**Product**
A radio-controlled tracked robot that drives through streets and yards and blows disinfectant fog.

**Who needs it, and why**
- Volunteer rescue teams and town services disinfecting public places.
- The operator must stay out of the fog and carry no sprayer.

**Volume**
- 50 a year.

**Spraying**
- At least 8 L/h of solution, for at least 15 minutes on one fill.
- Fog reaches at least 8 m in still air.
- Aim by remote control: all round, and from 5° below level to 25° above.
- Carries 8.5 kg of liquid. Liquids are exchanged without tools.

**Driving**
- At least 1.2 m/s on the level, for 2 hours on a charge.
- Climbs 100 mm kerbs and 15° ramps fully loaded, and turns on the spot.

**Size and mass**
- At most 1,300 mm long and 850 mm wide, to pass a 900 mm doorway.
- At most 900 mm high with the sprayer level, for transport by van.
- At most 125 kg without liquids, so that four people can lift it.

**Safety and environment**
- Emergency stop to ISO 13850, reached from behind, at least 500 mm above the ground. It stops driving and spraying. A lost radio signal does the same.
- Hot parts are guarded against casual touch.
- Rain, road dirt and disinfectant splash: IP54.
- Withstands a person leaning with 200 N on the sprayer, half a metre ahead of the point it tilts about.

**Service**
- Battery and electronics are reached without removing the sprayer.

**Maker**
A small builder of special vehicles, with welding, machining, casting, moulding, sheet metal, printing, rubber, electronics and finishing suppliers within reach, and the usual trade catalogues.

# The design

**What the kerb, the ramp and the leaning person ask**

At the mass limit, with 8.5 kg of liquid and 1.4 kg of fuel, the robot weighs 135 kg, or 1.32 kN. I take rolling resistance as a tenth of that. A 15° ramp then needs 1,320 × (0.26 + 0.10) = 475 N from two tracks. On a kerb edge, half the weight, 660 N, can stand on one pair of wheels. The 200 N lean acts on a long barrel, so it sizes the tilt mount.

**Making fog without draining the battery**

An electric heater would need 8 L/h × 2.6 MJ/L = 5.8 kW to boil off the solution. A 960 Wh pack would last 10 minutes. A 500 W cold blower would need a second 8.5 kg pack for two hours. I choose a petrol pulse-jet, which supplies both heat and moving gas.

Engine pressure, relieved at 0.2 bar, pushes solution and cooling water from two 4.3 L cans. Each passes a valve, a hand tap and a 1 mm orifice: 0.785 mm² × 6.3 m/s × 0.65 gives about 11.6 L/h.

**Aiming with the tracks**

A pan bearing would add a drive and a rotating passage for hoses. The tracks already turn the robot on the spot, so only tilt is powered. The price is that it cannot aim sideways while driving straight.

**Tracks that climb and stay on**

The belts are stock rubber, 150 mm wide, with 42 links of 60 mm. The front idler stands high, so the belt rises at about 38° and meets a 100 mm kerb on its straight run.

Rigid wheels would pass each edge straight to the fogger and cans. Instead, ten trailing arms carry wheel pairs on bought 20 N/mm dampers, with 40 mm of wheel travel. The hull floor is 150 mm above ground, and still 110 mm with every arm at its stop.

Two 5 mm aluminium side plates hold each frame. The belt's guide lugs run between plates and wheels, with 2.5 and 1.5 mm to spare. Wheels, rollers and idlers share one axle design with two sealed 6001 bearings.

**Drive torque**

A nine-tooth acetal sprocket drives at 86 mm radius. Each 500 W motor gives 1.6 N m; a 20:1 worm box delivers 25 N m rated and 55 N m peak.

- The ramp needs 238 N × 0.086 m = 20 N m per side.
- Turning on the spot, at 0.7 friction over 640 mm of ground contact, needs about 28 N m. That is above rated but well inside peak, so it suits short turns.
- Even the whole robot on the belt's 38° slope needs 950 N; peak torque gives 2 × 640 N.

The 25 mm drive shaft runs in two 6205 bearings in its own housing, so belt pull stays out of the gearbox. A 2 N m spring-applied brake sits on each motor.

**A light hull that keeps water out**

Walls are 4 mm aluminium, with 3 mm floor and panels. A 2 mm steel shell would add about 10 kg. The sheets are laser cut and bent, then welded or screwed, which needs no tooling at 50 a year. Foam gaskets are squeezed from 3 to 2 mm, with spacers setting the gap. The battery sits in front, balancing the drives and cans behind.

**Holding the barrel**

The fogger hangs on two 12 mm trunnions between aluminium uprights. A gearmotor on this axis would have to hold over 100 N m, more than a track gearbox's peak. A 1,500 N linear actuator works on a 52 to 74 mm lever instead. Its weakest position gives 1,500 × 0.052 = 78 N m; I estimate that moving the fogger takes up to 15 N m. The range from −10 to +32° uses 49.6 of its 50 mm stroke.

**Heat beside petrol**

The engine's tubes and the casing are stainless 304. The engine is fixed at its two liquid nozzles and grows aft by about 0.53 m × 17.5 × 10⁻⁶ × 550 K = 5 mm. The rear gap is 9 mm, so 4 mm remains. Behind it stand a closed disc, an unpierced bulkhead, 6 mm of ceramic fibre and 4 mm of air before the tank. Whether the fibre's adhesive stays below its 250 °C, and how warm the petrol gets, must be measured before release.

A fuel pump could keep feeding a dead engine. Here the engine sucks petrol through the tank's lid, past a normally closed valve. The tank has no pipe connection below its lid, and on level ground the jet stays above the lid at every tilt.

**Making and buying**

Flat and bent pieces are laser cut; the press brake asks for constant thickness and reliefs at corners. Hubs, axles and jets are turned from bar, and wheels are turned then milled. Feed pipes are bent tube. Belts, dampers, motors, gearboxes, brakes, actuator, battery, cans, valves and switches are bought.

**Wires, hoses and stopping**

A 24 V, 40 Ah pack feeds an 80 A fuse, isolator, contactor and two motor drivers. A converter supplies 12 V to the controller. One conduit and the liquid hoses loop slackly from the rear deck into the fogger beside its tank, leaving room for tilt.

The stop button has two channels, and either drops the contactor. That applies the brakes; the petrol, solution and water valves close too. Signal loss does the same.

**Building and servicing it**

The hull is welded and coated first. Each track frame is stacked on its own bolts, closed by threaded standoffs and hung on the hull. Drives follow, then belts, and the outer wheels last, so no guide lug has to cross a wheel. The loaded electronics tray, panels, deck, fogger and cans complete it.

The cans lift out after two thumb screws and their hand-released hose connections. A screwed front hatch opens over battery and electronics, with the barrel raised for room.

**Check against the brief**

The model that follows still lacks some of the guards asked for below. They must be drawn, the belt tensioner sprung, the tilt sensor's angle set and the actuator's mounts checked before release.

- Flow: 11.6 L/h calculated. At full elevation the 0.49 m lift leaves 0.15 bar and about 10 L/h, above the 8 L/h asked. Met by calculation; engine pressure to be tested.
- Fog time: about 0.5 L stays below the can's outlet, and the other 3.8 L at 12 L/h lasts 19 minutes against 15; met. Reach of 8 m: to be tested.
- Aim: met, −10 to +32° where −5 to +25° is needed, and all round on the tracks.
- Liquid: met, two 4.3 L cans hold 8.6 kg of plain water. Two of 4.2 L would hold 8.4 kg, 0.1 kg too little, so each can is 8 mm taller on its neck side; the low shoulder under the clamp stays where it is. Exchange without tools: met, as thumb screws and hose connections are undone by hand.
- Speed: met, 60 mm × 9 teeth × 2.5 rev/s = 1.35 m/s, against 1.2 m/s.
- Running time: about 320 W on the level gives 3 hours; to be tested on real ground.
- Ramp and turning: torque met, with 20 N m of 25 rated and 28 N m of 55 peak. Kerbs: rated at 100 mm, to be tested loaded. I expect it to tip backwards on 150 mm. A tilt sensor on the controller board is to stop forward drive before that; its angle has to be worked out and tested, and must still allow 100 mm kerbs.
- Length: met, under 1,180 of 1,300 mm with the idlers fully forward. Width: met, 730 of 850 mm over the axle ends.
- Height: met, about 790 of 900 mm with the barrel level. The muzzle's guard reaches about 1,056 mm at full elevation.
- Mass: not shown yet. The design figure is 99 kg, but adding up the parts gives about 113 kg, less than a tenth under the 125 kg limit, so the first robot must be weighed.
- Stop: its head is 609 mm above ground, so the height of at least 500 mm is met. The stopping function, also on a lost signal, needs validation to ISO 13850. That standard wants a yellow background behind the button; the post is black, so one must be added.
- Hot parts: missed. A perforated guard covers the barrel to the collar. A second one, 78 mm across, covers the last 205 mm, which would else be bare, and ends 5 mm past the muzzle. It is welded to the collar, and the hot outlet tube can grow through its front ring. But the collar with its two nozzles, the engine's intake tube and the jacket round its foot, slotted open to the chamber, are bare. Their guards have to be laid out round the feed pipes, hoses and spark plug; how hot these parts and the guards themselves get has to be measured.
- IP54: missed for the whole robot, because the fogger's casing is open. The hull is designed for it and must be tested. As the engine needs air, each electrical part outside the hull is itself bought sealed to IP54; with their plugs fitted, these must be tested too. The buyer has still to be asked whether that will do.
- 200 N lean: to be tested. It puts up to 1.9 kN on the locked actuator, above its 1,500 N driving force. The same push at the muzzle, with the fogger's own weight, makes it (148 + 15) / 0.052 = 3.1 kN. The actuator is therefore bought with a stated holding force of 3,500 N. Its mounts must still be checked for the same load.
- Service access: met. The hatch lies ahead of the fogger's bridge, and its 350 × 494 mm opening passes the 300 × 474 mm tray.

One more weakness is the rigid belt tensioner. A belt needs 30 mm of slack to leave the sprocket's teeth. One arm at its stop gives up to 20 mm, but a hard landing on all wheels can give about 40 mm and skip a tooth. The idler needs a spring to take up this slack, which isn't in the model yet.

design.py (build123d, millimetres) builds the pieces and their assembly, and ends with product, the parts list, where each made piece names the folder of its shop programs. Its other words: bodies: what moves as one, the first standing still; joins: how the copies of a body hold; joints: a tree, each at 0 in the pose drawn; stops: copies that meet at the end of a range; loops: pins that close a linkage; couples: gears, screws, belts and cables; rolls: how it runs on the floor; springs: their two ends; cables: drawn only; order: each copy with the way it comes from, and how far; show: about six seconds of the product at work; along: threaded on before the wire is fixed; carries: the load of its use; yearly: how many are made in a year; spec: the ratings, loads, sizes and flows of such a product; drives: what moves each axis; tools: tool points with their payload. Part 1 of 5:

FILE: design.py
"""Tracked disinfection robot: a skid-steered carrier with a tilting pulse-jet fogger. x is across, y aft, z up."""

import math

from build123d import *


# Hull. Side views are (y, z)
HULL_HALF, HULL_FRONT, HULL_REAR, DECK_Z, FLOOR_Z = 200, -570, 500, 375, 150
KNUCKLE_Z, CHIN, BELLY_Y = 265, (-533, 165), -440
WALL_T, WALL_R, FLOOR_T, PANEL_T, FLANGE_W = 4, 5, 3, 3, 25
GASKET_T, GASKET_GAP, SPACER_D = 3, 2, 10  # closed-cell foam, squeezed by a third; a spacer at each screw sets the gap
RAIL, RAIL_T, WELD_GAP, RELIEF = 25, 4, 0.5, 2
SEAM_Y, SEAM_BAR, SEAM_HOLE = -23, 50, 12  # the hatch over battery and electrics ends here, on a bar
WALL_TOP = DECK_Z - PANEL_T - GASKET_GAP
WALL_FRONT, WALL_REAR, WALL_IN = HULL_FRONT + PANEL_T, HULL_REAR - PANEL_T - GASKET_GAP, HULL_HALF - WALL_T
RAIL_HALF = HULL_HALF - FLANGE_W
SCREW_X, RAIL_SCREWS_X = 185, (-160, 0, 160)
RAIL_TOP_HOLE, RAIL_FACE_HOLE, SILL_HOLE, SILL_UP = 14, 11, 12, 4
DECK_SCREWS_Y = (*range(-528, 260, 108), 280)
FRONT_SCREWS_Z, REAR_SCREWS_Z, NOSE_SCREWS = (285, 333), (190, 260, 333), (42, 85)  # the nose's are measured from the chin
NOSE_LENGTH = math.dist(CHIN, (WALL_FRONT, KNUCKLE_Z))
NOSE_WAY = ((WALL_FRONT - CHIN[0]) / NOSE_LENGTH, (KNUCKLE_Z - CHIN[1]) / NOSE_LENGTH)
NAME_PLATE, NAME_PLATE_Z = (350, 84, 2), 312
CROSS_MEMBER, TRAY_SCREW_X, TRAY_THREAD = 20, 58, 12  # square bar
CLEAR = {3: 3.4, 4: 4.5, 5: 5.5, 6: 6.6, 8: 8.5, 10: 10.5}  # clearance holes
HUB_PRESS, BUSH_PRESS, RING_PRESS = 0.09, 0.06, 0.02  # interference of pressed seats; bearings sit in N7
SLIP = 0.04  # taken off a shaft where a wheel or hub slides on
CLINCH = {4: 5.4, 5: 6.4, 6: 8.7}  # holes for clinch nuts

# Track frames. Widths are measured from the middle of the belt
TRACK_X = 287
BELT_W, BELT_T, BELT_CORD, BELT_LINKS, TREAD, GROOVE_W = 150, 18, 5, 42, 7, 12
BELT_WINDOW, LUG_U, LUG_W, LUG_H = (30, 22), 29, 11, 14
WHEEL_D, WHEEL_IN, WHEEL_OUT, WHEEL_SEAT = 120, 36, 68, 64
WHEEL_Z, WHEELS_Y = BELT_T + WHEEL_D / 2, range(-320, 321, 160)
WHEEL_RIM, SPOKES, SPOKE_W, WINDOW_R = 4, 6, 5, 5.5
ROLLER_D, TOP_ROLLERS, GUIDE_ROLLER_AHEAD = 70, ((-137, 308), (168, 299)), 104
IDLER, IDLER_D, IDLER_HOLES, IDLER_HOLE_D, IDLER_HOLE_R = (-519, 260), 164, 6, 36, 50
IDLER_TRAVEL, IDLER_POCKET, IDLER_WEB = (-8, 20), (18, 74), 8  # the pocket's radii, at the back
ARM, ARM_ANGLE, ARM_LIFT, ARM_EYE, CHEEK_IN, CHEEK_T = 160, 45, 18, 80, 9, 6
PLATE_IN, PLATE_T = 16, 5
PLATE_OUT = PLATE_IN + PLATE_T
PIVOTS = [(y - ARM * math.cos(math.radians(ARM_ANGLE)), WHEEL_Z + ARM * math.sin(math.radians(ARM_ANGLE))) for y in WHEELS_Y]
STAYS = ((-235, 254), (205, 243))
DAMPER_TOPS = [(y - 22, 266) for y in WHEELS_Y]
PLATE_WINDOWS = [
    [(-196, 250, 4), (-220, 209, 4), (-152, 209, 4)],
    [(-152, 262, 3), (-128, 262, 3), (-122, 222, 3), (-136, 222, 3)],
    [(-104, 262, 4), (-72, 262, 4), (-84, 218, 4), (-108, 218, 4)],
    [(-58, 246, 4), (-34, 246, 4), (-34, 207, 4), (-70, 207, 4)],
    [(-18, 218, 4), (24, 218, 4), (24, 256, 4)],
    [(40, 238, 4), (76, 238, 4), (76, 280, 4), (40, 270, 4)],
    [(108, 250, 4), (88, 204, 4), (160, 204, 4)],
    [(236, 248, 5), (282, 248, 5), (300, 210, 5), (246, 210, 5)],
    [(-228, 294, 3), (-204, 294, 3), (-208, 266, 3), (-220, 274, 3)],
    [(-300, 214, 4), (-252, 214, 4), (-262, 250, 4), (-300, 290, 4)],
    [(-378, 208, 4), (-316, 208, 4), (-316, 240, 4), (-378, 248, 4)],
]
HUB_D, HUB_HALF, HUB_COLLAR_D = 36, 35, 40
HUB_FLOAT, IDLER_COLLAR = 0.5, 3  # one bearing's seat is deeper by the float; the idler's hub is pressed in up to its collar
WHEEL_BEARING, DRIVE_BEARING = (12, 28, 8), (25, 52, 15)  # 6001 and 6205: bore, outside, width
AXLE_HALF, AXLE_SEAT_END, AXLE_NUT, AXLE_SHOULDER_D = 78, 58, 10, 16
AXLE_SOCKET, AXLE_PILOT = (5, 6), (5.1, 9)  # a hexagon key holds the axle while a nut is turned: size and depth
BUSH_D, SLEEVE_D, STANDOFF_D, FRAME_BOLT, DAMPER_BOLT = 20, 16, 22, 10, 8
STANDOFF_L = TRACK_X - PLATE_OUT - HULL_HALF
STANDOFF_THREAD, STANDOFF_HOLE, STANDOFF_SPIGOT = 20, 14, 3.5  # it screws onto its bolt, and its spigot enters the wall
SLIDER_FRONT, SLIDER_REAR, SLIDER_H, SLIDER_W, SLIDER_THREAD = 24, 72, 48, 31.5, 44
TENSION_D, TENSION_TIP, TENSION_COLLAR, TENSION_TAIL_D = 10, 49, (104, 114), 8  # aft of the idler
ANCHOR, ANCHOR_BOLT_Z, SET_SCREW_L = (20, 2 * PLATE_IN, 56), 17, 12
ANCHOR_Y = IDLER[0] + TENSION_COLLAR[1] + ANCHOR[0] / 2
DAMPER_SEATS, DAMPER_SEAT_D, SPRING_WIRE, SPRING_TURNS = (20, 32), 28, 4, 10  # from the upper and the lower eye

# Track drives
SPROCKET, SPROCKET_TEETH, SPROCKET_ROOT, SPROCKET_T, SPROCKET_BORE = (406, 234), 9, 81, 20, 44
TOOTH_H, TOOTH_BASE, TOOTH_TIP = 14, 18, 9  # it takes 30 of slack to lift the belt off the teeth; one arm at its stop gives 20
SPROCKET_PCD, SPROCKET_SCREWS, SPROCKET_FLANGE_D, SPROCKET_FLANGE_T, RING_T = 60, 6, 76, 10, 5
SHAFT_D, SHAFT_SHOULDER_D, SHAFT_ENDS, SHAFT_SHOULDER = 25, 30, (108, 279), (216, 228)  # lengths are x
KEY, KEY_DEPTH, KEYS_X, KEYWAY_TOP = (22, 8, 7), 4, (150, 264), 15.8  # DIN 6885
CIRCLIP_GROOVE = (23.9, 1.3)  # DIN 471
HOUSING_D, HOUSING_FLANGE_D, HOUSING_FLANGE_T, HOUSING_END, HOUSING_SPIGOT_D, GEARBOX_PCD = 64, 108, 10, 251, 60, 85
HUB_START, HUB_END, SEAL_W = SHAFT_SHOULDER[1] + DRIVE_BEARING[2], 280, 7
SUNK_HEAD_D = 11.2  # ISO 10642 M5: two such screws hold the housing to the wall
SHAFT_WASHER = (36, 4)
GEARBOX_HALF, WORM_UP, GEARBOX_FLANGE, GEAR_RATIO = 46, 50, 80, 20
MOTOR_D, MOTOR_L, MOTOR_FLANGE_T, MOTOR_SCREW, BRAKE_D, BRAKE_L, BRAKE_PCD = 86, 120, 10, 35, 76, 37, 66

# Electrics on the tray in the hull
TRAY_HALF, TRAY_ENDS, TRAY_T, TRAY_LIP = 150, (-524, -50), 3, 28
TRAY_Z = FLOOR_Z + FLOOR_T + CROSS_MEMBER
TRAY_TOP = TRAY_Z + TRAY_T
BATTERY, BATTERY_Y, BATTERY_POLE_X = (292, 170, 150), -414, 115
STRAP_W, STRAP_T, STRAP_FOOT, STRAP_HOLE = 25, 1.5, 24, 101
CROSS_MEMBERS_Y = (BATTERY_Y + STRAP_HOLE, -100)  # the straps' rear screws hold the tray too
UNITS = {  # box, screw spacing along y, places
    "Motor driver": ((72, 104, 38), 116, [(102, -114), (-102, -114)]),
    "Contactor": ((52, 52, 62), 66, [(102, -242)]),
    "Fuse holder": ((30, 64, 26), 78, [(35, -246)]),
    "Blade fuses": ((22, 50, 24), 64, [(3, -246)]),
    "Converter": ((70, 60, 30), 72, [(-98, -242)]),
}
RECEIVER, RECEIVER_AT = (26, 46, 14), (-25, -242)
BOARD, BOARD_Y, BOARD_HOLES, BOARD_UP = (100, 110, 1.6), -122, (90, 100), 10
BOARD_SOCKETS = {"supply": (-30, -46), "receiver": (-8, -47), "contactor": (26, -47), "left driver": (43, -18), "right driver": (-43, -18),
                 "stop button": (-30, 46), "actuator": (-12, 46), "fogger": (22, 47)}  # the three power plugs are of three kinds
TERMINAL, TERMINAL_X, TERMINAL_Z = (22, 8, 16), 23, 20  # plug-in terminal blocks at both ends of a driver or converter
REAR_FITTINGS = {"Isolator": (22, 0, 225), "Charge socket": (20, 0, 272), "Cable gland": (12, 0, 310), "Aerial": (10, 110, 330)}  # thread, x, z

# A channel on the rear panel carries the stop button at hand height, and is the bumper of all that is fitted there
STOP_POST_HALF, STOP_POST_ENDS, STOP_POST_DEPTH, STOP_POST_T, STOP_POST_WINDOW = 45, (152, 570), 50, 2, (26, 199, 326)
STOP_POST_SCREWS = [(x, z) for x in (-33, 33) for z in (190, 335)]
STOP_AT = (-12, HULL_REAR + 26, STOP_POST_ENDS[1])

# On the deck
BRIDGE_HALF, BRIDGE_ENDS, BRIDGE_H, BRIDGE_T, BRIDGE_FOOT = 175, (0, 270), 47, 3, 36
BRIDGE_TOP = DECK_Z + BRIDGE_H
BRIDGE_SCREWS = [(x, y) for x in (-152, 152) for y in (25, 245)]
TILT_Y, TILT_Z, TILT_POSE, TILT_RANGE = 120, 662, -5, (-10, 32)  # the range ends at the actuator's own end switches
YOKE_T, YOKE_HALF, YOKE_ENDS, UPRIGHT_IN, UPRIGHT_FOOT, UPRIGHT_R = 6, 118, (32, 208), 104, 160, 24
YOKE_TOP = BRIDGE_TOP + YOKE_T
DOME_D, DOME_H, DOME_SPIGOT_D = 96, 11, 30  # the yoke has no pan axis: the robot aims by turning on its tracks
TRUNNION_D, TRUNNION_BUSH = 12, (14, 7, 20, 1)  # bush: outside, length, flange, its thickness
THRUST_WASHER, TRUNNION_BOSS = (26, 4), (20, 10, 14)  # boss: outside, length, spigot
ACTUATOR_X, ACTUATOR_FOOT, ACTUATOR_EYE = -118, (218, 471.5), (74, 0)  # behind the right upright and the shroud
CLEVIS_T, CLEVIS_JAW, CLEVIS_TIP, CLEVIS_THROAT, CLEVIS_WEB = 16, 8, 9, 16, 10
YOKE_TAIL = (22, 36)  # half its width, and how far it reaches past the actuator's foot
YOKE_SCREWS = [(x, TILT_Y + y) for x in (-80, 80) for y in (-65, 65)] + [(ACTUATOR_X, ACTUATOR_FOOT[0] + 25)]
CAN_TRAY_HALF, CAN_TRAY_ENDS, CAN_TRAY_T, CAN_TRAY_END_H, CAN_TRAY_LIP = 198, (335, 475), 2, 64, 20
CAN_Y = sum(CAN_TRAY_ENDS) / 2
CAN, CAN_X, CAN_STEP, CAN_R, CAN_WALL = (194, 134, 206), 98, (-4, 34), 16, 3
CAN_NECK_X, CAN_NECK_D, CAN_CAP, CAN_DRAIN, DRAIN_D = 54, 54, (66, 28), (42, 26), 16
DRAIN_SLOT, DRAIN_WASHER, DRAIN_WASHER_GAP = 26, (22, DRAIN_D, 2), 1.6  # the cock seats on its can, and lifts out with it
CAN_UNION, CAN_UNION_H, CAN_OUTLET = (-70, -42), 14, (-60, 28)  # air in on top (x, y), liquid out in front (x, z)
AIR_FITTING_UP, AIR_FITTING_REACH, COUPLING_D, COUPLING_TAIL = 14, 21, 12, (20, 27)  # the tail's height and reach
CAN_SHOULDER_Z = DECK_Z + CAN_TRAY_T + CAN[2] - CAN_STEP[1]
CLAMP_FRONT, CLAMP_LOW, CLAMP_T, CLAMP_SLOT = 385, 484, 3, 14  # it holds both cans down by their shoulders
CLAMP_SCREWS = [(x, 498) for x in (-24, 24)]
CAN_TAB, CAN_TABS_X = (20, 15), range(-140, 141, 70)  # the tray's front feet: width, reach
CAN_TRAY_SCREWS = [(x, CAN_TRAY_ENDS[0] - CAN_TAB[1] / 2) for x in CAN_TABS_X] + [(x, CAN_Y) for x in (CAN_TABS_X[0], CAN_TABS_X[-1])]
STRAINER_AT, STRAINER_D, STRAINER_EAR, STRAINER_TAILS = (176, 308), 44, 30, (36, 10, 30)  # the tails' reach, half their spacing, and their height
GLANDS = {"Conduit gland": (25, 17, (66, 303)), "Cable gland": (12, 6, (-90, 300))}  # thread, bore, place
GLAND_H = 16

# Fogger, from its tilt axis: x across, y aft, z up
CRADLE_IN, CRADLE_T, CRADLE_ENDS, CRADLE_REACH, LEVER_T = 95, 4, (-40, 25), -85, 8
CRADLE_OUT = CRADLE_IN + CRADLE_T
BODY_LEFT, BODY_RIGHT, BODY_BOTTOM, BODY_TOP, BODY_FRONT, BODY_REAR = -45, 95, -170, 40, -120, 155
BODY_T, FRONT_T, BODY_R, BODY_SILL, BODY_TOP_EDGE, BULKHEAD_Y, PLATES_LEFT = 2, 4, 3, -130, 36, 46, -18
CHEEK_SCREWS, BOTTOM_SCREWS = ((-65, -20), (-65, -120)), ((-4, -8), (45, -8))
PANEL_Z = -141
PANEL_FITTINGS = {"Key switch": (12, -10), "Start button": (16, 22), "Fog switch": (12, 51), "Stop engine button": (12, 77)}  # thread, x
BAY_FRONT, BAY_REAR = -58, 33  # the rows of screws, clear of the cradle
BAY_UNITS = {  # x, y, width, height, screws from x
    "Engine control box": (-24, -12, 30, 34, [(0, BAY_FRONT), (0, BAY_REAR)]),
    "Air pump": (20, -12, 38, 42, [(0, BAY_FRONT), (0, BAY_REAR)]),
    "Water valve": (75, -34, 26, 78, [(-8, BAY_FRONT), (8, BAY_FRONT)]),
    "Solution valve": (75, 12, 26, 78, [(-8, BAY_REAR), (8, BAY_REAR)]),
}
BAY_SCREWS = [(x + dx, y) for x, _, _, _, screws in BAY_UNITS.values() for dx, y in screws]
VALVE_INLET, VALVE_OUTLET, TAIL_L = 55, 72, 12  # heights and length of the valves' hose tails; laid flat, a valve comes out under the jacket
GROMMET_HOLE, HOSE_WAYS = 12, {"leads": (66, 36), "air": (66, -50), "spark": (79, 15)}  # in the casing's top
CHECK_VALVE_AT, CHECK_VALVE_D, CHECK_VALVE_H = (84, 146), 14, 38
FLAME_SWITCH_AT, FLAME_SWITCH_D, FLAME_SWITCH_H, AIR_TAILS_UP = (77, 68), 26, 26, 18
TAPS, TAP_REACH, TAP_STEM, TAP_LEVER, TAP_OPEN, TAP_STUD = ((82, -44), (77, -90)), 72, 14, 62, 40, (16, 22.5)
SHROUD_LEFT, SHROUD_TOP, SHROUD_R, SHROUD_SKIRT, SHROUD_ENDS, SHROUD_T = -87, 54, 79, -75, (-135, -5), 1
SHROUD_SCREWS, SHROUD_HOLE, SHROUD_PITCH = ((49, -95), (49, -25)), 6, (12, 11)
HANDLE, HANDLE_D, HANDLE_WALL, HANDLE_ENDS, STANDS_Y, STAND_T, STAND_FEET = (80, 96), 32, 1.5, (-160, 128), (-108, 100), 3, (60, 90)
FERRULE_L, KNOB_D, KNOB_L, KNOB_STUD = 30, 30, 26, 20
LOOP_WIRE, LOOP_R, LOOP_LEG, LOOP_AT = 3, 8, 14, (53, 30)
LOOP_TAB_HALF, LOOP_TAB_H, LOOP_SCREW_DOWN = 12, 22, 11
TANK, TANK_WALL, TANK_R, TANK_AT, TANK_EAR = (100, 100, 196), 1.5, 4, (39, 108), 28
TANK_FLOOR = BODY_BOTTOM + 2 * BODY_T
TANK_TOP = TANK_FLOOR + TANK[2] + BODY_T
TANK_SCREWS, TANK_STAY_SCREWS, TANK_STAY = ((-31, 75), (-31, 140)), ((46, 70), (46, 94)), (16, 40, BODY_TOP - BODY_T - TANK_TOP)  # held at foot and head
TANK_OUTLET, OUTLET_BOSS, PICKUP = (10, 85), (16, 10, 12, 8), (6, 1, 4)  # boss: outside, height, spigot, its length; tube: outside, wall, gap at the floor
FUEL_VALVE_D, FUEL_VALVE_H, HEAT_SHIELD, HEAT_SHIELD_AT = 22, 32, (106, 190, 6), (37, -65)
NECK_AT, NECK_D, NECK_H, NECK_SPIGOT_D, CAP_D = (30, 134), 36, 76, 33, 66
CAP_FLUTES, CAP_FLUTE_D, CAP_FLUTE_DEPTH, CAP_FLUTE_L = 8, 12, 2.5, 16  # the grip of both blue caps
CAP_GASKET, CAP_GASKET_GAP = (33, 27, 2), 1.6  # outside, inside, thickness

# Barrel: lengths are forward of the tilt axis
BARREL = (-5, -37)
FLANGE_AT, FLANGE_D, FLANGE_T, AIR_HOLES, AIR_HOLE_D, AIR_HOLE_R = -BODY_FRONT, 138, 4, 12, 14, 50
FLANGE_SCREW_R, FLANGE_SCREW_ANGLES = 64, (30, -30, -90)
OUTER_JACKET, INNER_JACKET, JACKET_T, JACKET_SLOT = (118, 1 - BULKHEAD_Y), (84, -30), 1, 30  # diameter, rear end
SEAT_T, CHAMBER_CAP_T = 4, 2  # the jacket sits on a closed disc on the bulkhead; the hot engine grows 5 aft, and stays 4 short of it
SPIDER_AT, SPIDER_T, SPIDER_RING_D, SPIDER_LUG_W, SPIDER_GAP = 10, 3, 70, 8, 0.3  # three lugs on the chamber slide in the inner jacket
OUTLET_D, OUTLET_END, TUBE_WALL = 57, 735, 1.5
GUARD_D, GUARD_T, GUARD_END, GUARD_HOLE, GUARD_ROUND, GUARD_ROWS = 82, 0.8, 476, 5, 24, range(178, 460, 16)
GUARD_RING_T, GUARD_RING_L = 1.5, 12
GUARD_RING_D = GUARD_D + 2 * GUARD_RING_T + 0.2
COLLAR_D, COLLAR_ENDS = 85, (470, 530)
MUZZLE_GUARD_D, MUZZLE_GUARD_ENDS, MUZZLE_ROWS, HOOK_ANGLE = 78, (COLLAR_ENDS[1], OUTLET_END + 5), range(546, 730, 16), 120
MUZZLE_RING, MUZZLE_RING_AT = (MUZZLE_GUARD_D - 2 * GUARD_T - 0.2, OUTLET_D + 1, 2), OUTLET_END - 7  # the hot outlet grows through it
CHAMBER_D, CHAMBER_ENDS, CONE_END, RESONATOR_D, RESONATOR_END = 63.5, (-31, 49), 109, 25, 620
NOZZLES, NOZZLE_BLOCK_D, NOZZLE_BLOCK_ENDS = ((488, 12), (508, -10)), 42, (472, 524)  # length, angle
NOZZLE_SEAT_D, NOZZLE_SEAT_ENDS, SPOT_FACE_D = 14, (19.5, 43.5), 16  # each nozzle draws the engine's block tight against a sleeve in the collar
NOZZLE_TIP, NOZZLE_HEX, RESONATOR_HOLE, ORIFICE = 13, (13, 4), 4, 1  # the orifice meters 12 L/h at 0.2 bar
BANJO_D, BANJO_BORE, BANJO_H, BANJO_SOCKET, COPPER_RING = 18, 7, 11, 4, (10, 6.2, 1)  # DIN 7603 rings
NOZZLE_SHOULDER = NOZZLE_SEAT_ENDS[1] + NOZZLE_HEX[1]
NOZZLE_PIPE_R = NOZZLE_SHOULDER + COPPER_RING[2] + BANJO_H / 2
NOZZLE_NUT = NOZZLE_SHOULDER + 2 * COPPER_RING[2] + BANJO_H
NOZZLE_TOP = NOZZLE_NUT + 6.5
PIPE_D, PIPE_WALL, PIPE_R, PIPE_STRAIGHT, PIPE_SOCKET, NOZZLE_HOLE = 8, 1, 24, 45, 12, NOZZLE_SEAT_D + 0.2
INTAKE_AT, INTAKE_D, INTAKE_SPIGOT_D, INTAKE_TOP, PLUG_UP = -15, 28, 20, 104, 89
PLUG_COLLAR, PLUG_SEAT = (36, 20), 15.5  # a collar with a flat for the plug's gasket
CARB_H, CARB_D, JET_UP, JET_SEAT, NEEDLE_KNOB = 47, 56, 21, 15, 23
VALVE_PLATE_D, VALVE_PLATE_T, DIAPHRAGM_D, DIAPHRAGM_T = 53, 2, 42, 0.5
CAP_SKIRT, CAP_H, CAP_HOLES = 13, 24, (6, 8, 15)  # holes: count, diameter, radius

LOW = (Align.CENTER, Align.CENTER, Align.MIN)
HIGH = (Align.CENTER, Align.CENTER, Align.MAX)
X, Y, Z = Vector(1, 0, 0), Vector(0, 1, 0), Vector(0, 0, 1)


# ======== Sketch helpers ========
def polar(r, degrees):
    return r * math.cos(math.radians(degrees)), r * math.sin(math.radians(degrees))


def outline(points, plane=Plane.XY):
    """A face through points. A third number rounds that corner, or chamfers it if negative."""
    if sum(a[0] * b[1] - b[0] * a[1] for a, b in zip(points, points[1:] + points[:1])) < 0:
        points = points[::-1]
    corners = []
    for before, here, after in zip(points[-1:] + points, points, points[1:] + points[:1]):
        p, size = Vector(here[:2]), here[2] if len(here) > 2 else 0
        back, on = (Vector(before[:2]) - p).normalized(), (Vector(after[:2]) - p).normalized()
        half = math.radians(back.get_angle(on)) / 2
        leg = size / math.tan(half) if size > 0 else -size
        middle = [p + (back + on).normalized() * (size / math.sin(half) - size)] if size > 0 else []
        corners.append([p + back * leg, *middle, p + on * leg])
    edges = []
    for corner, following in zip(corners, corners[1:] + corners[:1]):
        for run in (corner, [corner[-1], following[0]]):
            if (run[0] - run[-1]).length > 1e-6:
                edges.append(Edge.make_three_point_arc(*run) if len(run) == 3 else Edge.make_line(*run))
    return plane * Face(Wire(edges))


def section(points):
    """Half the section of a turned piece, from (radius, z) points."""
    return outline(points, Plane.XZ)


def mirrored(half):
    """A turned section that is the same at both ends."""
    return half + [(p[0], -p[1], *p[2:]) for p in reversed(half)]


def shifted(points, gaps):
    """The corners of a chain of lines, each line moved to its left by its gap."""
    ways = [(Vector(b[:2]) - Vector(a[:2])).normalized() for a, b in zip(points, points[1:])]
    lefts = [Z.cross(w) * gap for w, gap in zip(ways, gaps)]
    out = [Vector(points[0][:2]) + lefts[0]]
    for p, w0, w1, l0, l1 in zip(points[1:], ways, ways[1:], lefts, lefts[1:]):
        out.append(Vector(p[:2]) + l0 + w0 * ((l1 - l0).cross(w1).Z / w0.cross(w1).Z))
    return [(v.X, v.Y) for v in out + [Vector(points[-1][:2]) + lefts[-1]]]


def strip(points, t, r, plane=Plane.XY):
    """The section of a bent sheet that lies to the left of points, with inside radius r, or a point's third number."""
    far = shifted(points, [t] * len(points))
    near_side, far_side = [points[0]], [far[0]]
    for a, b, c, f in zip(points, points[1:], points[2:], far[1:]):
        inside = b[2] if len(b) > 2 else r
        left = (b[0] - a[0]) * (c[1] - b[1]) > (b[1] - a[1]) * (c[0] - b[0])
        near_side.append((*b[:2], inside + t * left))
        far_side.append((*f, inside + t * (not left)))
    return outline(near_side + [points[-1], far[-1]] + far_side[::-1], plane)


def at(point, z_dir=Z, x_dir=None):
    return Location(Plane(origin=point, x_dir=x_dir, z_dir=z_dir))


def holes(d, points):
    """Holes in the sketch that is being drawn."""
    with Locations(*[tuple(p) for p in points]):
        Circle(d / 2, mode=Mode.SUBTRACT)


def bores(d, depth, points, way):
    """Flat-ended holes in the piece that is being built, from points along way."""
    with Locations(*[at(p, way) for p in points]):
        Cylinder(d / 2, depth, align=LOW, mode=Mode.SUBTRACT)


def drilled(d, depth, points, way):
    """Holes that end in the point of a 118 degree drill."""
    with Locations(*[at(p, way) for p in points]):
        add(Solid.revolve(section([(0, 0), (d / 2, 0), (d / 2, depth), (0, depth + 0.3 * d)]), 360, Axis.Z), mode=Mode.SUBTRACT)


def hexagon_socket(size, pilot, mouth, way):
    """A broached socket, (across flats, depth), in a pilot hole that is deeper for the chips."""
    drilled(*pilot, [mouth], way)
    extrude(at(mouth, way, X) * outline([polar(size[0] / math.sqrt(3), a) for a in range(0, 360, 60)]), size[1], dir=way, mode=Mode.SUBTRACT)


def hose_tail(root, way, reach, d):
    """A barbed tail for a hose of bore d, on the piece that is being built."""
    barb = [(d / 2 - 1, 0), (d / 2, 0), (d / 2, reach - 5), (d / 2 + 0.5, reach - 5), (d / 2 - 0.2, reach), (d / 2 - 1, reach)]
    with Locations(at(root, way)):
        add(Solid.revolve(section(barb), 360, Axis.Z))


def belt_wheels():
    """What the belt is stretched over, anticlockwise: (y, z, radius)."""
    return [(WHEELS_Y[0], WHEEL_Z, WHEEL_D / 2), (WHEELS_Y[-1], WHEEL_Z, WHEEL_D / 2), (*SPROCKET, SPROCKET_ROOT),
            *[(*p, ROLLER_D / 2) for p in reversed(TOP_ROLLERS)], (*IDLER, IDLER_D / 2)]


def belt_line(out):
    """The arcs and straights that run at a distance outside the belt's inner face."""
    wheels = belt_wheels()
    leave = [math.degrees(math.atan2(b[1] - a[1], b[0] - a[0]) - math.acos((a[2] - b[2]) / math.dist(a[:2], b[:2]))) for a, b in zip(wheels, wheels[1:] + wheels[:1])]
    on = lambda wheel, angle: Vector(wheel[:2]) + Vector(polar(wheel[2] + out, angle))
    edges = []
    for wheel, following, start, end in zip(wheels, wheels[1:] + wheels[:1], leave[-1:] + leave, leave):
        edges.append(Edge.make_three_point_arc(on(wheel, start), on(wheel, start + (end - start) % 360 / 2), on(wheel, end)))
        edges.append(Edge.make_line(on(wheel, end), on(following, end)))
    return edges


def belt_place(links):
    """The place on the cord line so many links past the middle of the sprocket: x across, y along, z outward."""
    edges = belt_line(BELT_CORD)
    length = sum(e.length for e in edges)
    run = (sum(e.length for e in edges[:4]) + edges[4].length / 2 + links * length / BELT_LINKS) % length
    for edge in edges:
        if run <= edge.length:
            return at(edge @ (run / edge.length), (edge % (run / edge.length)).cross(Z), Z)
        run -= edge.length


APPROACH = belt_line(0)[-1]
GUIDE_ROLLER = tuple(APPROACH @ 1 - (APPROACH % 1) * GUIDE_ROLLER_AHEAD + Z.cross(APPROACH % 1) * ROLLER_D / 2)[:2]
ROLLERS = (*TOP_ROLLERS, GUIDE_ROLLER)
FRAME_BOLTS = (*PIVOTS, *STAYS)
ANCHOR_BOLTS = [(ANCHOR_Y, IDLER[1] + s * ANCHOR_BOLT_Z) for s in (1, -1)]


def damper_eye(station, lift=0):
    return tuple(Vector(PIVOTS[station]) + Vector(polar(ARM_EYE, lift - ARM_ANGLE)))[:2]


def actuator_eye(elevation):
    return tuple(Vector(TILT_Y, TILT_Z) + Vector(ACTUATOR_EYE).rotate(Axis.Z, -elevation))[:2]


DAMPER_L = math.dist(DAMPER_TOPS[0], damper_eye(0))
DAMPER_STROKE = DAMPER_L - math.dist(DAMPER_TOPS[0], damper_eye(0, ARM_LIFT))


# ======== Bought units ========
# Tilt actuator, stop button and board posts
LINEAR_ACTUATOR_RET = 155  # pin to pin, drawn in; with the stroke added when out
LINEAR_ACTUATOR_PIN = 6.4  # pin holes
LINEAR_ACTUATOR_LUG = 20  # rear eye's width and thickness
LINEAR_ACTUATOR_ROD = 20  # rod diameter, also the front eye's thickness
LINEAR_ACTUATOR_TUBE = 33  # tube diameter
LINEAR_ACTUATOR_MOTOR = 38  # motor diameter plus 4
LINEAR_ACTUATOR_OFF = 38  # tube's axis to motor's axis
LINEAR_ACTUATOR_CAN = 58  # motor length above the gearbox
LINEAR_ACTUATOR_GEAR = 30  # gearbox height


def make_linear_actuator_housing():
    low = LINEAR_ACTUATOR_LUG / 2 + 4  # gearbox's underside
    top = LINEAR_ACTUATOR_RET - LINEAR_ACTUATOR_ROD / 2 - LINEAR_ACTUATOR_PIN / 2 - 4
    with BuildPart() as housing:
        with BuildSketch(Plane.XY.offset(low)):
            with Locations((-LINEAR_ACTUATOR_OFF / 2, 0)):
                SlotCenterToCenter(LINEAR_ACTUATOR_OFF, LINEAR_ACTUATOR_MOTOR + 6)
        extrude(amount=LINEAR_ACTUATOR_GEAR)
        fillet(housing.edges().group_by(Axis.Z)[0] + housing.edges().group_by(Axis.Z)[-1], 2.5)
        with BuildSketch(Plane.XY.offset(low + LINEAR_ACTUATOR_GEAR * 0.6)):
            with Locations((-LINEAR_ACTUATOR_OFF / 2, 0)):
                SlotCenterToCenter(LINEAR_ACTUATOR_OFF, LINEAR_ACTUATOR_MOTOR + 7)
                SlotCenterToCenter(LINEAR_ACTUATOR_OFF, LINEAR_ACTUATOR_MOTOR + 5, mode=Mode.SUBTRACT)
        extrude(amount=0.6, mode=Mode.SUBTRACT)  # gearbox joint
        with Locations((0, 0, low / 2 + 1)):
            Box(LINEAR_ACTUATOR_LUG, LINEAR_ACTUATOR_LUG, low + 2)
        with Locations(Location((0, 0, 0), (90, 0, 0))):
            Cylinder(LINEAR_ACTUATOR_LUG / 2, LINEAR_ACTUATOR_LUG)
            Cylinder(LINEAR_ACTUATOR_PIN / 2, 2 * LINEAR_ACTUATOR_LUG, mode=Mode.SUBTRACT)
        with Locations((-LINEAR_ACTUATOR_OFF * 0.9, 0, low - 5)):
            Cylinder(5, 12)  # cable gland
            Cylinder(2.5, 30)  # cable, cut short
        with Locations((0, 0, (low + LINEAR_ACTUATOR_GEAR + top) / 2)):
            Cylinder(LINEAR_ACTUATOR_TUBE / 2, top - low - LINEAR_ACTUATOR_GEAR)
        with Locations((0, 0, top - 7)):
            Cylinder(LINEAR_ACTUATOR_TUBE / 2 + 1.5, 14)  # end cap with the wiper
        with Locations((0, 0, low + LINEAR_ACTUATOR_GEAR - 2)):
            Cylinder(LINEAR_ACTUATOR_ROD / 2 + 0.15, LINEAR_ACTUATOR_RET, align=LOW, mode=Mode.SUBTRACT)
    return housing.part


def make_linear_actuator_motor():
    with BuildPart() as motor:
        with Locations((-LINEAR_ACTUATOR_OFF, 0, LINEAR_ACTUATOR_LUG / 2 + 4 + LINEAR_ACTUATOR_GEAR)):
            Cylinder(LINEAR_ACTUATOR_MOTOR / 2 - 2, LINEAR_ACTUATOR_CAN, align=LOW)
            fillet(motor.edges().group_by(Axis.Z)[-1], 3)
    return motor.part


def make_linear_actuator_rod():
    with BuildPart() as rod:
        with Locations((0, 0, LINEAR_ACTUATOR_RET + LINEAR_ACTUATOR_ROD / 2)):
            Cylinder(LINEAR_ACTUATOR_ROD / 2, LINEAR_ACTUATOR_RET + LINEAR_ACTUATOR_ROD / 2 - LINEAR_ACTUATOR_LUG / 2 - 4 - LINEAR_ACTUATOR_GEAR, align=HIGH)
        chamfer(rod.edges().group_by(Axis.Z)[-1], 2)
        with Locations(Location((0, 0, LINEAR_ACTUATOR_RET), (90, 0, 0))):
            Cylinder(LINEAR_ACTUATOR_PIN / 2, 2 * LINEAR_ACTUATOR_ROD, mode=Mode.SUBTRACT)
    return rod.part


EMERGENCY_STOP_D = 22  # threaded body in the hole
EMERGENCY_STOP_COLLAR = 29.5  # collar diameter
EMERGENCY_STOP_COLLAR_H = 11  # collar height
EMERGENCY_STOP_HEAD = 40  # mushroom head diameter
EMERGENCY_STOP_HEAD_H = 19  # head height
EMERGENCY_STOP_RISE = 39  # head's top above the panel
EMERGENCY_STOP_TRAVEL = 5  # travel to the latch
EMERGENCY_STOP_PANEL = 2  # panel thickness that it is drawn for
EMERGENCY_STOP_MAX_PANEL = 5  # thickest panel
EMERGENCY_STOP_NUT = 29  # fixing ring diameter
EMERGENCY_STOP_NUT_H = 6  # fixing ring height
EMERGENCY_STOP_DEEP = 47  # depth behind the panel's front
EMERGENCY_STOP_BLOCK_W = 10  # width of one contact block
EMERGENCY_STOP_BLOCK_L = 38  # length of the contact blocks
EMERGENCY_STOP_BLOCKS = 2  # contact blocks side by side
EMERGENCY_STOP_SCREW = 5.5  # head of a terminal screw, turned from behind


def make_emergency_stop_body():
    with BuildPart() as body:
        Cylinder(EMERGENCY_STOP_COLLAR / 2, EMERGENCY_STOP_COLLAR_H, align=LOW)
        fillet(body.edges().group_by(Axis.Z)[-1], 1.2)
        Cylinder(EMERGENCY_STOP_D / 2, EMERGENCY_STOP_MAX_PANEL + EMERGENCY_STOP_NUT_H + 2, rotation=(180, 0, 0), align=LOW)
        with Locations((0, 0, EMERGENCY_STOP_COLLAR_H)):
            Cylinder(0.41 * EMERGENCY_STOP_D + 0.15, 2 * EMERGENCY_STOP_TRAVEL + 2, mode=Mode.SUBTRACT)  # the head's stem slides here
    return body.part


def make_emergency_stop_head():
    with BuildPart() as head:
        with Locations((0, 0, EMERGENCY_STOP_RISE - EMERGENCY_STOP_HEAD_H / 2)):
            Cylinder(EMERGENCY_STOP_HEAD / 2, EMERGENCY_STOP_HEAD_H)
        fillet(head.edges().group_by(Axis.Z)[-1], 0.5 * EMERGENCY_STOP_HEAD_H)
        fillet(head.edges().group_by(Axis.Z)[0], 1.5)
        with Locations((0, 0, EMERGENCY_STOP_COLLAR_H - 0.8)):
            Cylinder(0.41 * EMERGENCY_STOP_D, EMERGENCY_STOP_RISE - EMERGENCY_STOP_COLLAR_H - 2, align=LOW)
        with BuildSketch(Plane.XY.offset(EMERGENCY_STOP_RISE)):  # arrows that show the way to turn
            for a in (0, 120, 240):
                SlotArc(CenterArc((0, 0), 0.19 * EMERGENCY_STOP_HEAD, a, 60), 0.035 * EMERGENCY_STOP_HEAD)
                with Locations(Location((0.19 * EMERGENCY_STOP_HEAD * math.cos(math.radians(a)), 0.19 * EMERGENCY_STOP_HEAD * math.sin(math.radians(a)), 0), (0, 0, a + 30))):
                    RegularPolygon(0.07 * EMERGENCY_STOP_HEAD, 3)
        extrude(amount=-0.7, mode=Mode.SUBTRACT)
    return head.part


def make_emergency_stop_nut():
    with BuildPart() as nut:
        with Locations((0, 0, -EMERGENCY_STOP_PANEL - EMERGENCY_STOP_NUT_H / 2)):
            Cylinder(EMERGENCY_STOP_NUT / 2, EMERGENCY_STOP_NUT_H)
            with PolarLocations(EMERGENCY_STOP_NUT / 2, 12):
                Cylinder(0.05 * EMERGENCY_STOP_NUT, EMERGENCY_STOP_NUT_H, mode=Mode.SUBTRACT)
            Cylinder(EMERGENCY_STOP_D / 2, EMERGENCY_STOP_NUT_H, mode=Mode.SUBTRACT)
    return nut.part


def make_emergency_stop_contacts():
    top = -EMERGENCY_STOP_MAX_PANEL - EMERGENCY_STOP_NUT_H - 2
    with BuildPart() as contacts:
        with Locations((0, 0, top - 3)):
            Box(EMERGENCY_STOP_COLLAR, EMERGENCY_STOP_COLLAR, 6)  # coupling on the body's end
        fillet(contacts.edges().filter_by(Axis.Z), 2)
        with Locations((0, 0, (top - 6 - EMERGENCY_STOP_DEEP) / 2)):
            with GridLocations(EMERGENCY_STOP_BLOCK_W, 0, EMERGENCY_STOP_BLOCKS, 1):
                Box(EMERGENCY_STOP_BLOCK_W - 0.3, EMERGENCY_STOP_BLOCK_L, EMERGENCY_STOP_DEEP + top - 6)
        with GridLocations(EMERGENCY_STOP_BLOCK_W, EMERGENCY_STOP_BLOCK_L, EMERGENCY_STOP_BLOCKS, 2):
            with Locations((0, 0, 8 - EMERGENCY_STOP_DEEP)):
                Box(4.5, 12, 4.5, mode=Mode.SUBTRACT)  # the wire goes in at the block's end
        with GridLocations(EMERGENCY_STOP_BLOCK_W, EMERGENCY_STOP_BLOCK_L - 10, EMERGENCY_STOP_BLOCKS, 2):
            with Locations((0, 0, -EMERGENCY_STOP_DEEP)):
                Cylinder(EMERGENCY_STOP_SCREW / 2 + 0.5, 6, mode=Mode.SUBTRACT)
            with Locations((0, 0, 2.2 - EMERGENCY_STOP_DEEP)):
                Cylinder(EMERGENCY_STOP_SCREW / 2, 2.4)  # terminal screw, sunk
            with Locations((0, 0, 1 - EMERGENCY_STOP_DEEP)):
                Box(EMERGENCY_STOP_SCREW, 1, 1.6, mode=Mode.SUBTRACT)
    return contacts.part


POST_M = 3  # both threads, major diameter
POST_PITCH = 0.5  # thread pitch
POST_L = 10  # length of the hexagon, the height that it gives
POST_STUD = 6  # stud length
POST_AF = 5.5  # width across flats
POST_DEPTH = 6  # female thread depth


def make_board_post():
    with BuildPart() as standoff:
        Cylinder(0.59 * POST_AF, POST_L, align=LOW)
        chamfer(standoff.edges().filter_by(GeomType.CIRCLE), 0.08 * POST_AF)  # turned ends, which cut the hexagon's corners
        with BuildSketch():
            RegularPolygon(POST_AF / 2, 6, major_radius=False, rotation=30)
        extrude(amount=POST_L, mode=Mode.INTERSECT)
        with Locations((0, 0, POST_L)):
            Cylinder(POST_M / 2, POST_DEPTH, align=HIGH, mode=Mode.SUBTRACT)  # female thread, at its major diameter
        Cylinder(POST_M / 2 - 0.65 * POST_PITCH, 1.5 * POST_PITCH, align=HIGH)  # undercut
        with Locations((0, 0, -1.5 * POST_PITCH)):
            Cylinder(POST_M / 2, POST_STUD - 1.5 * POST_PITCH, align=HIGH)  # stud
        chamfer(standoff.edges().group_by(Axis.Z)[0], 0.6 * POST_PITCH)
    return standoff.part


# ======== Hull ========
WALL_CORNERS = [(WALL_REAR, FLOOR_Z), (WALL_REAR, WALL_TOP), (WALL_FRONT, WALL_TOP), (WALL_FRONT, KNUCKLE_Z), CHIN, (BELLY_Y, FLOOR_Z)]
FACE_SCREW_Z = WALL_TOP - RAIL_FACE_HOLE
SEAM_SCREWS = [(x, SEAM_Y + s * SEAM_HOLE) for s in (1, -1) for x in RAIL_SCREWS_X]
DECK_SCREWS = [(s * SCREW_X, y) for s in (1, -1) for y in DECK_SCREWS_Y] + [(x, y) for y in (WALL_FRONT + RAIL_TOP_HOLE, WALL_REAR - RAIL_TOP_HOLE) for x in RAIL_SCREWS_X]
FRONT_SCREWS = [(s * SCREW_X, z) for s in (1, -1) for z in FRONT_SCREWS_Z] + [(x, FACE_SCREW_Z) for x in RAIL_SCREWS_X]
REAR_SCREWS = [(s * SCREW_X, z) for s in (1, -1) for z in REAR_SCREWS_Z] + [(x, z) for z in (FACE_SCREW_Z, FLOOR_Z + SILL_UP + SILL_HOLE) for x in RAIL_SCREWS_X]
NOSE_PANEL_SCREWS = [(s * SCREW_X, n) for s in (1, -1) for n in NOSE_SCREWS] + [(x, SILL_UP + SILL_HOLE) for x in RAIL_SCREWS_X]
STRAINER_SCREW = (STRAINER_AT[0] - STRAINER_EAR, STRAINER_AT[1])
GEARBOX_SCREWS = [polar(GEARBOX_PCD / 2, a) for a in range(45, 360, 90)]
HOUSING_SCREWS = [polar(GEARBOX_PCD / 2, a) for a in (0, 180)]


def make_hull_wall(side):
    """A web with four flanges turned inward. They end at the rails and sills, and their reliefs are welded shut."""
    bend, at_rail, at_sill = WALL_R + WALL_T, RAIL + WELD_GAP, SILL_UP + RAIL + WELD_GAP
    ends = [(at_sill, at_rail), (at_rail, at_rail), (at_rail, RELIEF), (RELIEF, at_sill)]
    flange_screws = [[z - FLOOR_Z for z in REAR_SCREWS_Z], [WALL_REAR - y for y in DECK_SCREWS_Y],
                     [WALL_TOP - z for z in FRONT_SCREWS_Z], [NOSE_LENGTH - n for n in NOSE_SCREWS]]
    flanges = [(Vector(a), (Vector(b) - Vector(a)).normalized(), start, math.dist(a, b) - end) for a, b, (start, end) in zip(WALL_CORNERS, WALL_CORNERS[1:], ends)]
    with BuildPart() as wall:
        with BuildSketch():
            add(outline(WALL_CORNERS))
            for corner, way, start, end in flanges:
                with Locations(at(corner + way * (start + end) / 2, Z, way)):
                    Rectangle(end - start + 2 * RELIEF, 2 * bend, mode=Mode.SUBTRACT)
            holes(STANDOFF_HOLE, FRAME_BOLTS)
            with Locations(SPROCKET):
                Circle(HOUSING_SPIGOT_D / 2 + 0.15, mode=Mode.SUBTRACT)
            holes(CLEAR[8], [Vector(SPROCKET) + Vector(p) for p in GEARBOX_SCREWS])
        extrude(amount=-WALL_T)
        with Locations(*[at(Vector(*SPROCKET, -WALL_T) + Vector(p), -Z) for p in HOUSING_SCREWS]):
            CounterSinkHole(CLEAR[5] / 2, SUNK_HEAD_D / 2, WALL_T, 90)
        for (corner, way, start, end), screws in zip(flanges, flange_screws):
            across = Plane(origin=corner + way * start, x_dir=Z.cross(way), z_dir=way)
            extrude(strip([(bend + 2, 0), (0, 0), (0, -FLANGE_W)], WALL_T, WALL_R, across), end - start, dir=way)
            bores(CLINCH[5], WALL_T, [corner + way * s - Z * (HULL_HALF - SCREW_X) for s in screws], Z.cross(way))
        if side < 0:
            mirror(about=Plane.XY, mode=Mode.REPLACE)
    return wall.part


def make_hull_floor():
    with BuildPart() as floor:
        extrude(strip([CHIN, (BELLY_Y, FLOOR_Z), (WALL_REAR, FLOOR_Z)], FLOOR_T, 4, Plane.YZ), WALL_IN, both=True)
    return floor.part


def make_rail():
    with BuildPart() as rail:
        extrude(outline([(0, 0), (RAIL, 0), (RAIL, RAIL_T), (RAIL_T, RAIL_T), (RAIL_T, RAIL), (0, RAIL)], Plane.YZ), WALL_IN, both=True)
        bores(CLINCH[5], RAIL_T, [(x, RAIL_TOP_HOLE, 0) for x in RAIL_SCREWS_X], Z)
        bores(CLINCH[5], RAIL_T, [(x, 0, RAIL_FACE_HOLE) for x in RAIL_SCREWS_X], Y)
    return rail.part


def make_sill():
    with BuildPart() as sill:
        Box(2 * WALL_IN, RAIL, RAIL_T, align=(Align.CENTER, Align.MIN, Align.MAX))
        bores(CLINCH[5], RAIL_T, [(x, SILL_HOLE, 0) for x in RAIL_SCREWS_X], -Z)
    return sill.part


def make_seam_bar():
    with BuildPart() as bar:
        Box(2 * RAIL_HALF, SEAM_BAR, RAIL_T, align=HIGH)
        bores(CLINCH[5], RAIL_T, [(x, y - SEAM_Y) for x, y in SEAM_SCREWS], -Z)
    return bar.part


def make_cross_member():
    mouths = [(s * TRAY_SCREW_X, 0, CROSS_MEMBER / 2) for s in (1, -1)]
    with BuildPart() as member:
        Box(2 * WALL_IN, CROSS_MEMBER, CROSS_MEMBER)
        drilled(4.2, TRAY_THREAD + 3, mouths, -Z)
        bores(5, TRAY_THREAD, mouths, -Z)
    return member.part


def panel(low, high):
    """A hull panel's outline, in the sketch that is being drawn."""
    with Locations((0, (low + high) / 2)):
        RectangleRounded(2 * HULL_HALF, high - low, 3)


def make_hatch():
    with BuildPart() as hatch:
        with BuildSketch():
            panel(HULL_FRONT, SEAM_Y - 0.3)
            holes(CLEAR[5], [p for p in DECK_SCREWS + SEAM_SCREWS if p[1] < SEAM_Y])
        extrude(amount=PANEL_T)
    return hatch.part


def make_deck():
    with BuildPart() as deck:
        with BuildSketch():
            panel(SEAM_Y + 0.3, HULL_REAR)
            holes(CLEAR[5], [p for p in DECK_SCREWS + SEAM_SCREWS if p[1] > SEAM_Y])
            holes(CLEAR[6], BRIDGE_SCREWS)
            holes(CLINCH[5], CAN_TRAY_SCREWS + [STRAINER_SCREW])
            for d, _, place in GLANDS.values():
                holes(d + 0.3, [place])
        extrude(amount=PANEL_T)
    return deck.part


def make_gasket(ends, openings, screws):
    with BuildPart() as gasket:
        with BuildSketch():
            panel(*ends)
            for low, high in openings:
                with Locations((0, (low + high) / 2)):
                    RectangleRounded(2 * RAIL_HALF, high - low, 3, mode=Mode.SUBTRACT)
            holes(SPACER_D, screws)
        extrude(amount=GASKET_T)
    return gasket.part


def make_deck_gasket():
    return make_gasket((WALL_FRONT, WALL_REAR), [(WALL_FRONT + RAIL, SEAM_Y - SEAM_BAR / 2), (SEAM_Y + SEAM_BAR / 2, WALL_REAR - RAIL)], DECK_SCREWS + SEAM_SCREWS)


def make_rear_gasket():
    return make_gasket((FLOOR_Z, WALL_TOP - 1), [(FLOOR_Z + SILL_UP + RAIL, WALL_TOP - RAIL)], REAR_SCREWS)


def make_front_panel():
    """Face and nose are one bent sheet, so the hull has no seam across its front."""
    with BuildPart() as front:
        extrude(strip([CHIN, (WALL_FRONT, KNUCKLE_Z), (WALL_FRONT, DECK_Z - PANEL_T - 0.3)], PANEL_T, PANEL_T, Plane.YZ), HULL_HALF, both=True)
        corners = front.edges().filter_by(lambda edge: abs(edge.length - PANEL_T) < 0.001).sort_by(Axis.Z)
        fillet(corners[:2] + corners[-2:], 3)
        for face, screws in ((FRONT, FRONT_SCREWS), (NOSE, NOSE_PANEL_SCREWS)):
            bores(CLEAR[5], PANEL_T, [(face * Pos(*p)).position for p in screws], face.z_axis.direction)
    return front.part


def make_rear_panel():
    with BuildPart() as rear:
        with BuildSketch():
            panel(FLOOR_Z, DECK_Z - PANEL_T - 0.3)
            holes(CLEAR[5], REAR_SCREWS)
            for d, x, z in REAR_FITTINGS.values():
                holes(d + 0.3, [(-x, z)])
            holes(CLINCH[5], STOP_POST_SCREWS)
        extrude(amount=PANEL_T)
    return rear.part

def make_stop_post():
    """It lies on its web as the rear panel does: x to the right, y up, z aft."""
    half, (low, high), depth, t = STOP_POST_HALF, STOP_POST_ENDS, STOP_POST_DEPTH, STOP_POST_T
    window_half, window_low, window_high = STOP_POST_WINDOW
    with BuildPart() as post:
        extrude(strip([(-half, depth), (-half, 0), (half, 0), (half, depth)], t, t, Plane.XZ.offset(-low)), high - low - 2 * t, dir=Y)
        extrude(strip([(high - 4 * t, 0), (high, 0), (high, depth)], t, t, Plane.YZ), half - 2 * t - 1, both=True)
        with BuildSketch():
            with Locations((0, (window_low + window_high) / 2)):
                RectangleRounded(2 * window_half, window_high - window_low, 10)
            with Locations(*CLAMP_SCREWS):
                SlotOverall(CLAMP_SLOT, CLEAR[6], rotation=90)
        extrude(amount=t, mode=Mode.SUBTRACT)
        bores(CLEAR[5], t, STOP_POST_SCREWS, Z)
        bores(13, t, [p for p in REAR_SCREWS if abs(p[0]) < half], Z)  # for the heads of the panel's own screws
        bores(EMERGENCY_STOP_D + 0.3, t, [(-STOP_AT[0], high, STOP_AT[1] - HULL_REAR)], -Y)  # IEC 60947-5-1
    return post.part


def make_name_plate():
    with BuildPart() as plate:
        with BuildSketch():
            RectangleRounded(*NAME_PLATE[:2], 2)
        extrude(amount=NAME_PLATE[2])
    return plate.part


# ======== Track frames ========
def make_side_plate():
    low, lobe, (guide_y, guide_z) = PIVOTS[0][1], 17, GUIDE_ROLLER
    with BuildPart() as plate:
        with BuildSketch():
            add(outline([(IDLER[0] - 40, IDLER[1] - 32, 28), (-470, IDLER[1] - 32, 20), (guide_y - 42, 180, 20), (guide_y - 22, guide_z - 26, 20),
                         (guide_y + 30, guide_z - 26, 20), (guide_y + 22, low, 12), (262, low, 10), (286, 168, 6), (350, 204, 12), (350, 250, 12),
                         (312, 286, 20), (175, 292), (-305, 312), (-400, 312, 30), (-470, IDLER[1] + 32, 30), (IDLER[0] - 40, IDLER[1] + 32, 28)]))
            with Locations(*PIVOTS[1:]):
                Circle(lobe)
            with Locations(*TOP_ROLLERS):
                Circle(HUB_D / 2 + 8)
            for window in PLATE_WINDOWS:
                add(outline(window), mode=Mode.SUBTRACT)
            with Locations((IDLER[0] + sum(IDLER_TRAVEL) / 2, IDLER[1])):
                SlotCenterToCenter(IDLER_TRAVEL[1] - IDLER_TRAVEL[0], HUB_D + 0.7, mode=Mode.SUBTRACT)
            with Locations((IDLER[0] + sum(TENSION_COLLAR) / 2 - 2, IDLER[1])):
                RectangleRounded(14, 32, 3, mode=Mode.SUBTRACT)  # a tommy bar in the tension screw swings 60 degrees here
            holes(CLEAR[6], [(ANCHOR_Y, IDLER[1])])  # for the key of its set screw
            holes(HUB_D, ROLLERS)
            holes(CLEAR[FRAME_BOLT], FRAME_BOLTS)
            holes(CLEAR[DAMPER_BOLT], DAMPER_TOPS + ANCHOR_BOLTS)
        extrude(amount=PLATE_T)
    return plate.part


def make_arm_cheek():
    with BuildPart() as cheek:
        with BuildSketch() as flat:
            Circle(BUSH_D / 2 + 8)
            with Locations((ARM, 0)):
                Circle(HUB_D / 2 + 7)
            Rectangle(ARM, 30, align=(Align.MIN, Align.CENTER))
            fillet([v for v in flat.vertices() if abs(v.Y) > 1], 12)
            holes(BUSH_D, [(0, 0)])
            holes(HUB_D, [(ARM, 0)])
            holes(CLEAR[DAMPER_BOLT], [(ARM_EYE, 0)])
            holes(9, [(ARM_EYE + n, 0) for n in (-42, -24, 30)])
        extrude(amount=CHEEK_T)
    return cheek.part


def hub_profile(collar, fit):
    """Two 6001 seats inside, the lower one floating; outside, a seat on each side of a collar that has these two ends."""
    seat, bearing, floor = (HUB_D + fit) / 2, (WHEEL_BEARING[1] - RING_PRESS) / 2, HUB_HALF - WHEEL_BEARING[2]
    end = [(bearing, HUB_HALF, -0.5), (HUB_D / 2 - 0.2, HUB_HALF, -0.5), (HUB_D / 2 - 0.2, PLATE_OUT + 1), (seat, PLATE_OUT)]
    middle = [(seat, collar[1]), (HUB_COLLAR_D / 2, collar[1], -0.3), (HUB_COLLAR_D / 2, collar[0], -0.3), (seat, collar[0])]
    return [(12, floor), (bearing, floor), *end, *middle, *mirrored(end)[len(end):], (bearing, HUB_FLOAT - floor), (12, HUB_FLOAT - floor)]


IDLER_COLLAR_ENDS = (SLIDER_W / 2 - IDLER_COLLAR, SLIDER_W / 2)
ARM_HUB_PROFILE, ROLLER_HUB_PROFILE = hub_profile((-CHEEK_IN, CHEEK_IN), HUB_PRESS), hub_profile((-PLATE_IN, PLATE_IN), -0.2)
IDLER_HUB_PROFILE = hub_profile(IDLER_COLLAR_ENDS, HUB_PRESS)
AXLE_PROFILE = mirrored([(0, AXLE_HALF), (AXLE_NUT / 2, AXLE_HALF, -1), (AXLE_NUT / 2, AXLE_SEAT_END), ((WHEEL_BEARING[0] - SLIP) / 2, AXLE_SEAT_END, -0.5),
                         ((WHEEL_BEARING[0] - SLIP) / 2, HUB_HALF), (WHEEL_BEARING[0] / 2, HUB_HALF - 0.5), (WHEEL_BEARING[0] / 2, HUB_HALF - WHEEL_BEARING[2]),
                         (AXLE_SHOULDER_D / 2, HUB_HALF - WHEEL_BEARING[2], -0.3)])
BUSH_PROFILE = mirrored([(SLEEVE_D / 2, PLATE_IN - 0.2, -0.3), ((BUSH_D + BUSH_PRESS) / 2, PLATE_IN - 0.2, -0.4), ((BUSH_D + BUSH_PRESS) / 2, CHEEK_IN), (12, CHEEK_IN, -0.3)])
SLEEVE_PROFILE = mirrored([(CLEAR[FRAME_BOLT] / 2, PLATE_IN), (SLEEVE_D / 2 - 0.04, PLATE_IN, -0.4)])
STANDOFF_PROFILE = [(CLEAR[FRAME_BOLT] / 2, -STANDOFF_SPIGOT), (STANDOFF_HOLE / 2 - 0.15, -STANDOFF_SPIGOT, -0.8), (STANDOFF_HOLE / 2 - 0.15, 0), (STANDOFF_D / 2, 0, -0.5),
                    (STANDOFF_D / 2, STANDOFF_L, -0.5), (FRAME_BOLT / 2, STANDOFF_L), (FRAME_BOLT / 2, STANDOFF_L - STANDOFF_THREAD), (CLEAR[FRAME_BOLT] / 2, STANDOFF_L - STANDOFF_THREAD)]


def wheel_profile(d, dish, slope):
    """A disc with a dished face, and a boss at its back that bears on the bearing's inner ring."""
    bore = WHEEL_BEARING[0] / 2
    return [(bore, HUB_HALF, -0.3), (8.4, HUB_HALF), (8.4, WHEEL_IN), (d / 2, WHEEL_IN, -1), (d / 2, WHEEL_OUT, -1),
            (dish / 2, WHEEL_OUT), (dish / 2 - slope, WHEEL_SEAT), (bore, WHEEL_SEAT)]


ROAD_WHEEL_PROFILE = wheel_profile(WHEEL_D, WHEEL_D - 2 * WHEEL_RIM, 0)
ROLLER_PROFILE = wheel_profile(ROLLER_D, ROLLER_D - 8, 14)
IDLER_PROFILE = wheel_profile(IDLER_D, IDLER_D - 16, 3)


def turned(profile):
    """A piece that is nothing but its section, revolved."""
    with BuildPart() as piece:
        revolve(section(profile), Axis.Z)
    return piece.part


def make_arm_hub():
    return turned(ARM_HUB_PROFILE)


def make_roller_hub():
    return turned(ROLLER_HUB_PROFILE)


def make_idler_hub():
    return turned(IDLER_HUB_PROFILE)


def make_axle():
    with BuildPart() as axle:
        revolve(section(AXLE_PROFILE), Axis.Z)
        for end in (Z, -Z):
            hexagon_socket(AXLE_SOCKET, AXLE_PILOT, end * AXLE_HALF, -end)
    return axle.part


def make_pivot_bush():
    return turned(BUSH_PROFILE)


def make_pivot_sleeve():
    return turned(SLEEVE_PROFILE)


def make_standoff():
    return turned(STANDOFF_PROFILE)


def make_roller():
    return turned(ROLLER_PROFILE)


def wheel_window():
    """The opening between two spokes, about the x axis."""
    apex = SPOKE_W / 2 / math.sin(math.pi / SPOKES)
    with BuildSketch(mode=Mode.PRIVATE) as window:
        add(outline([(apex, 0, WINDOW_R), *[(apex + polar(WHEEL_D, a)[0], polar(WHEEL_D, a)[1]) for a in (-180 / SPOKES, 180 / SPOKES)]]))
        Circle(WHEEL_D / 2 - WHEEL_RIM - 0.5, mode=Mode.INTERSECT)
        fillet([v for v in window.vertices() if v.X > WHEEL_D / 4], 2 * WINDOW_R)
    return window.face()


def make_road_wheel():
    window = wheel_window()
    with BuildPart() as wheel:
        revolve(section(ROAD_WHEEL_PROFILE), Axis.Z)
        with BuildSketch():
            with PolarLocations(0, SPOKES):
                add(window)
        extrude(amount=WHEEL_OUT, mode=Mode.SUBTRACT)
    return wheel.part


def make_idler_disc():
    with BuildPart() as disc:
        revolve(section(IDLER_PROFILE), Axis.Z)
        with BuildSketch():
            Circle(IDLER_POCKET[1])
            Circle(IDLER_POCKET[0], mode=Mode.SUBTRACT)
        extrude(amount=WHEEL_SEAT - IDLER_WEB, mode=Mode.SUBTRACT)
        with PolarLocations(IDLER_HOLE_R, IDLER_HOLES):
            Cylinder(IDLER_HOLE_D / 2, WHEEL_OUT, align=LOW, mode=Mode.SUBTRACT)
    return disc.part


SLIDER_OUTLINE = [(-SLIDER_FRONT, -SLIDER_H / 2, 20), (20, -SLIDER_H / 2, 20), (SLIDER_REAR, -13, 3), (SLIDER_REAR, 13, 3), (20, SLIDER_H / 2, 20), (-SLIDER_FRONT, SLIDER_H / 2, 20)]
